**Product**
A bare crimp-on cable lug with one stud hole. It ends a 120 mm² stranded copper cable so that the cable can be bolted to a busbar, breaker or battery terminal.

**Who needs it and why**
Panel builders and site electricians. They fit it once with a hand-held crimper and expect no further attention beyond a torque check.

**Must fit**
- Conductor: 120 mm², class 2 to IEC 60228, 12.5 to 14.5 mm across. A 15.5 mm gauge must enter the finished lug. The conductor must stop by itself at the right depth.
- Crimper: two hexagon closures, each 5 mm wide. We supply the dies, made to suit our lug.
- Terminal: M12 stud, fine clearance hole to ISO 273; flat seat for an ISO 7089 washer, 24 mm across.
- Copper or tinned bars, 30 or 40 mm wide. The cable may run along the bar, so nothing may stand more than 0.1 mm below the contact face.

**Targets**
- 300 A continuous, running no hotter than its cable; material good to 120 °C.
- Fault: 14 kA for 1 s, starting at 70 °C.
- Tightening: 40 Nm; some terminals ask for 75 Nm.
- IEC 61238-1: 1,000 heat cycles and a 7.2 kN pull. It may bend in the pull test but not break or let go.
- At most 80 mm long and 34 mm wide, to fit between phase barriers.
- At most 85 g.

**Environment**
Indoor enclosures up to 1,000 V, with occasional condensation. The enclosure provides the insulation distances.

**Business**
- 200,000 a year.
- Factory cost aim: 1.60 dollars.
- We are a general metalware firm with machining, sheet, tube and press work, and moulding. Outside suppliers do casting, forging, heat treatment and plating.

# The design

## What the cable and the terminal ask

The lug has two joints, and they want opposite things from the metal. The crimp wants soft metal that flows around the strands and doesn't spring back. The bolted end wants metal that doesn't creep away under a washer.

- **Current:** to run no hotter than the cable, the lug should have at least the cable's 120 mm² of copper between the joints.
- **Clamp force:** with a friction factor of 0.2, an M12 bolt gives 40 / (0.2 × 0.012) = 16.7 kN at 40 Nm and 31 kN at 75 Nm.
- **Pull:** 60 N × 120 mm² = 7.2 kN, along the cable.

Copper ETP suits both joints. Aluminium would need about 1.6 times the section, and a crimp of aluminium on copper strands corrodes when condensation gets in.

## Where the copper goes

Copper costs about 10 dollars a kilo, so an 85 g lug would spend 0.85 of the 1.60 dollars on metal alone. The layout has to waste little of it.

| Option | Result |
|---|---|
| Seamless tube, one end pressed flat | One piece, no joint in the current path, little scrap |
| Forging with a bored barrel | The round bore alone turns 191 mm² × 19.3 mm, or 33 g, into chips, and adds a boring operation |
| Tube brazed to a flat plate | A second piece and a brazed joint in the current path; the heat softens the plate |
| Rolled sheet | The barrel has a seam that can open in the crimp unless it is brazed |

The tube wins. Pressing only reshapes it, so the copper section carries on from barrel to palm.

## Choosing the tube

The 15.5 mm gauge and the 120 mm² section nearly fix the size between them. At 20 mm outside:

- A 2.0 mm wall leaves π × 18 × 2.0 = 113 mm², less than the cable.
- A 2.25 mm wall gives a 15.5 mm bore, which 8 µm of tin takes below the gauge.
- A 2.2 mm wall gives a 15.6 mm bore and π × 17.8 × 2.2 = 123 mm².

I take 20 × 2.2. The largest conductor has 0.54 mm a side in the tinned bore. A heavier 22 × 3 tube would have 179 mm², 46% more copper, and would take the lug over 85 g.

## A palm level with the barrel

If the tube is flattened about its centre, the barrel hangs (20 − 4.4) / 2 = 7.8 mm below the contact face. It then fouls a bar that runs under the cable. So the end is pressed to one side, and the palm's underside is level with the bottom of the barrel.

The price is an offset. The cable axis is 10 mm above the contact face and the middle of the palm is at 2.2 mm, so a pull has a 7.8 mm lever. At 7.2 kN that is 56 Nm, and the palm bends into line with the cable. The brief allows this in the test. In service the cable needs a cleat.

The palm is two walls thick, 4.4 mm, and 29 mm wide, which is all that the tube's 123 mm² of copper fills; 30 mm would take about 4 mm² more. I leave the folded edges whole, since 34 mm is allowed and trimming through them would separate the layers. The 13 mm hole has 8 mm of metal on each side and 7.5 mm at the tip, both more than 1.5 palm thicknesses.

## The neck: length against tooling

The top wall has to come down 15.6 mm.

| Neck | Slope | Consequence |
|---|---|---|
| 12 mm | 52° | Shorter lug, but needs a mandrel in the bore and its own press tooling |
| 24 mm | 33° | Made on our tube flattener, whose run-out is 1.2 diameters |

The long neck costs 12 mm of length and roughly 13 g of copper (12 mm × 123 mm²), or 0.13 dollars. It still fits in 80 mm and 85 g, and needs no special tooling, so I take it.

A washer pushed toward the neck by all its play reaches 12 + 0.5 + 0.5 = 13 mm from the middle of the hole. With the crease at 13 mm, the 1.5 mm root radius would begin at 12.56 mm, under the washer's rim. So the crease is at 14 mm and the radius begins at 13.56 mm. Inside, the bore narrows to a wedge. A 14.5 mm conductor stops about 2 mm beyond the round bore, and a 12.5 mm one about 5 mm beyond.

## Room for two crimps

The barrel is 20 mm long from the corner of the shoulder. The 5 mm shoulder radius takes some of that, leaving 18.5 mm fully round outside. Two 5 mm closures leave 8.5 mm for the gaps. A 0.7 mm chamfer opens the mouth to 17 mm to gather the strands, and leaves a 1.5 mm land on the end face.

## Soft barrel, hard palm

The tube is bought soft-annealed and pressed cold, with no heat afterwards. The barrel stays soft for crimping. The palm keeps its cold work: flattening strains the skin of each wall by about 1.1 / 8.9 = 12%, for a yield that I estimate at 150 MPa. Annealing the finished lug would throw that away.

| Piece | Material | Step | What it asks of the shape |
|---|---|---|---|
| Lug | Copper ETP, soft seamless tube 20 × 2.2 | Cut off | Square ends, trim stock at the tip |
| | | Press one end flat, cold | Two-wall palm, rounded folds, long neck |
| | | Pierce the stud hole | Metal all round; room for the tin |
| | | Mill the tip to a 24 mm radius | One simple arc |
| | | Countersink the mouth | A land left on the end face |
| | | Tumble | No thin fins |
| Coat | Tin, about 8 µm | Barrel plating | An open bore that drains |

The tip is trimmed after pressing, when one cut shapes both layers. Tin comes last and covers the cut edges. It protects against condensation and yields into many contact spots on the bar.

The tube is the only bought shape. Bolt, nut, washers and sleeve belong to the installation.

## Fitting on site

1. Slide on the sleeve, if one is used; strip and brush the conductor.
2. Push it home and turn the palm toward the terminal.
3. Crimp first near the neck, then near the mouth.
4. Shrink the sleeve.
5. Bolt down with a flat and a conical washer.

## Check against the brief

| Target | Verdict |
|---|---|
| Conductor and 15.5 mm gauge | Conductor met: it enters, and the wedge stops it. Gauge: 15.58 mm after tinning at nominal size, only 0.08 mm to spare, which a wall 0.04 mm too thick uses up. The tube must be ordered with a bore of at least 15.52 mm, then tested over its tolerance |
| Two 5 mm crimps | Met: 18.5 mm of round barrel |
| M12 fine clearance | Met: 13 mm hole, pierced to allow for the tin |
| Flat seat, 24 mm | Met: 26 mm flat across the palm, and flat to 13.56 mm toward the neck, where a washer off centre by all its play reaches 13 mm |
| Bars 30 or 40 mm wide | Met: the 29 mm palm is narrower than either |
| Nothing over 0.1 mm below the contact face | Level by design; pressed flatness to be tested |
| 300 A, no hotter than the cable | 300 / 123 = 2.4 A/mm² in the barrel; joints to be tested |
| 120 °C | Copper and tin stand it; joints to be tested |
| 14 kA for 1 s | 114 A/mm² warms the barrel by about 90 K, to 160 °C, below tin's melting point. Beside the hole 66 mm² carries what the bar hasn't yet taken over; that share and its heat are to be worked out, and the joints tested |
| 40 Nm | Met: 16.7 kN on 320 mm² of washer is 52 MPa, under even soft copper's 70 or so. Clamp force left after creep at 120 °C: to be measured in the heat cycles |
| 75 Nm | 98 MPa against an estimated 150; to be tested |
| 7.2 kN pull | 7,200 / 66 mm² = 109 MPa beside the hole, once in line; palm and crimp to be tested |
| 1,000 heat cycles | To be tested |
| Condensation | To be tested |
| 80 × 34 mm | Met: 72 mm long, 29 mm wide |
| 85 g | Met: about 8,200 mm³ of copper, 73 g |
| 200,000 a year | Not shown: cycle times and plating capacity to be worked out |
| 1.60 dollars | Not costed beyond 0.73 for the copper in the lug; scrap, steps and plating to be priced before release. Served by the tube, the standard flattener and the absence of boring or brazing |

Weak spots that I accept:

- The lug is long for its cable, because of the neck.
- The tube's 123 mm² of copper leaves only about 66 mm² beside the hole, or 109 MPa in the pull test.
- The 20 mm barrel needs our own dies.

Still open: the seam between the palm's layers isn't gas-tight. An adhesive-lined sleeve seals the mouth, but the seam also opens at the tip and in the stud hole. Where the cable end must be sealed, the seam itself has to be closed, which isn't in the model yet; the buyer must say whether any use needs it.

design.py (build123d, millimetres) builds the pieces and their assembly, and ends with product, the parts list, where each made piece names the folder of its shop programs. Its other words: bodies: what moves as one, the first standing still; order: each copy with the way it comes from, and how far; stands: false if it is held, hung or bolted down; mounted: what a wall, door or bench holds; part_of: the larger machine; yearly: how many are made in a year; spec: the ratings, loads, sizes and flows of such a product; tools: tool points with their payload.

FILE: design.py
"""Tubular cable lug, 120 mm2, M12: a tinned copper tube with one end pressed flat, crimped on a cable and bolted to a bar."""
from math import atan, degrees, pi, radians, tan

from build123d import *


# The origin lies on the contact face, in the middle of the stud hole; the cable comes from +x.

# Barrel
TUBE_D = 20
WALL = 2.2  # stock wall that clears the 15.5 barrel size for a 120 mm2 conductor to IEC 60228
BARREL_L = 20  # for two narrow hexagon crimps or one wide one
ENTRY = 0.7  # chamfer that leads the strands in

# Palm
PALM_W = 29  # what the tube's copper fills at two walls thick
EDGE_R = 1.5
SEAM = 0.05  # the two walls lie on each other, unbonded
TIP_X = -14
TIP_R = 24
STUD_HOLE = 13  # for M12, ISO 273 fine

# Neck
NECK_L = 1.2 * TUBE_D
CREASE_X = 14  # keeps the root radius clear of a 24 washer that sits off centre by all its play
ROOT_R = 1.5
SHOULDER_R = 5
CROWN = 10  # half angle of the barrel that runs into each flat face of the palm
NECK_STEPS = 40

BORE = TUBE_D - 2 * WALL
PALM_T = 2 * WALL
AXIS_Z = TUBE_D / 2
SHOULDER_X = CREASE_X + NECK_L
MOUTH_X = SHOULDER_X + BARREL_L
SLOPE = degrees(atan((TUBE_D - PALM_T) / NECK_L))
SETBACK = tan(radians(SLOPE / 2))  # of a bend's end from its corner, for each mm of radius
NECK_X = CREASE_X - ROOT_R * SETBACK
BARREL_X = SHOULDER_X + SHOULDER_R * SETBACK
SEAM_X = CREASE_X + WALL * SETBACK
BORE_X = SEAM_X + NECK_L

# Width, height and corner radius where the tube is flat, and the diameter where it is round
OUTSIDE = (PALM_W, PALM_T, EDGE_R, TUBE_D)
INSIDE = (pi * BORE / 2, SEAM, SEAM / 3, BORE)


def neck_section(x, opened, width, height, corner, d):
    """Four fold radii, joined by arcs that flatten toward the palm; opened is 0 at the palm and 1 at the barrel."""
    crown = CROWN * opened**2
    y = (width / 2 - corner) * (1 - opened)
    z = (height / 2 - corner) * (1 - opened)
    r = corner + (d / 2 - corner) * opened - y * tan(radians(crown / 2))
    centres = [(y, z), (-y, z), (-y, -z), (y, -z)]
    folds = [CenterArc(centre, r, 90 * i + crown, 90 - 2 * crown) for i, centre in enumerate(centres)]
    edges = []
    for a, b in zip(folds, folds[1:] + folds[:1]):
        edges += [a, TangentArc(a @ 1, b @ 0, tangent=a % 1) if opened else Line(a @ 1, b @ 0)]
    return Pos(x, 0, WALL + opened * BORE / 2) * (Plane.YZ * Face(Wire(edges)))


def neck_sections():
    """Outer sections at even steps along the neck's top line: root radius, slope, shoulder radius."""
    with BuildLine(Plane.XZ) as ridge:
        root = CenterArc((NECK_X, PALM_T + ROOT_R), ROOT_R, -90, SLOPE)
        shoulder = CenterArc((BARREL_X, TUBE_D - SHOULDER_R), SHOULDER_R, 90 + SLOPE, -SLOPE)
        Line(root @ 1, shoulder @ 0)
    stations = [ridge.wire() @ (i / NECK_STEPS) for i in range(NECK_STEPS + 1)]
    return [neck_section(p.X, round((p.Z - PALM_T) / BORE, 6), *OUTSIDE) for p in stations]


def make_lug():
    neck = neck_sections()
    seam, bore = neck_section(SEAM_X, 0, *INSIDE), neck_section(BORE_X, 1, *INSIDE)
    with BuildPart() as lug:
        extrude(neck[0], amount=TIP_X - NECK_X)  # palm
        with Locations((TIP_X + TIP_R, 0, 0)):  # tip
            Cylinder(TIP_R, TUBE_D, mode=Mode.INTERSECT)
        Hole(STUD_HOLE / 2)
        loft(neck)
        with BuildSketch(Plane.YZ.offset(BARREL_X)), Locations((0, AXIS_Z)):  # barrel
            Circle(TUBE_D / 2)
        extrude(amount=MOUTH_X - BARREL_X)
        with Locations(Plane((MOUTH_X, 0, AXIS_Z), z_dir=(1, 0, 0))):  # bore
            CounterSinkHole(BORE / 2, BORE / 2 + ENTRY, depth=MOUTH_X - BORE_X, counter_sink_angle=90)
        loft([seam, bore], mode=Mode.SUBTRACT)  # the hollow wedge that stops the conductor
        extrude(seam, amount=TIP_X - SEAM_X - WALL, mode=Mode.SUBTRACT)  # the seam between the layers
    return lug.part


if __name__ == "__main__":
    lug = make_lug()
    assembly = Compound(children=[
        Location((0, 0, 0)) * lug,  # Lug-1
    ])

product = {
    "name": "Tubular copper cable lug, 120 mm2, M12",
    "yearly": 200000,
    "pieces": {"Lug": {"folder": "lug", "material": "copper ETP", "finish": "tin"}},
    "bodies": {"lug": ["Lug-1"]},
    "order": [{"put": ["Lug-1"]}],
    "stands": False,
    "mounted": ["Lug-1"],  # only the palm is held, by an M12 bolt at 40 Nm with a flat and a conical washer
    "part_of": "power cable termination",
    "spec": {
        "size": [MOUTH_X - TIP_X, PALM_W, TUBE_D],
        "grams": 73,
        "mates": [["Lug-1", "lug M12"], ["Lug-1", "barrel 15.5 for 120 mm2", [MOUTH_X, 0, AXIS_Z], [1, 0, 0]]],
        "swap": {"pull": [0, 0, 1], "grip": "Lug-1", "release": "M12 nut", "live": False, "tools": True},  # the nut is the terminal's
        "volts": 1000,  # of the gear that it goes into: a bare lug has no insulation of its own
        "amps": 300,
        "hz": 50,
        "ka": 14,  # for 1 s
        "watts_lost": 2,  # 0.7 in the copper, the rest allowed for crimp and bolted joint
        # Pull test of IEC 61238-1, 60 N for each mm2 of conductor. It is a destructive test and no working load:
        # the palm bends into line with the cable, and must not break
        "loads": [{"on": "Lug-1", "newtons": 7200, "way": [1, 0, 0], "at": [MOUTH_X - BARREL_L / 2, 0, AXIS_Z]}],
    },
}
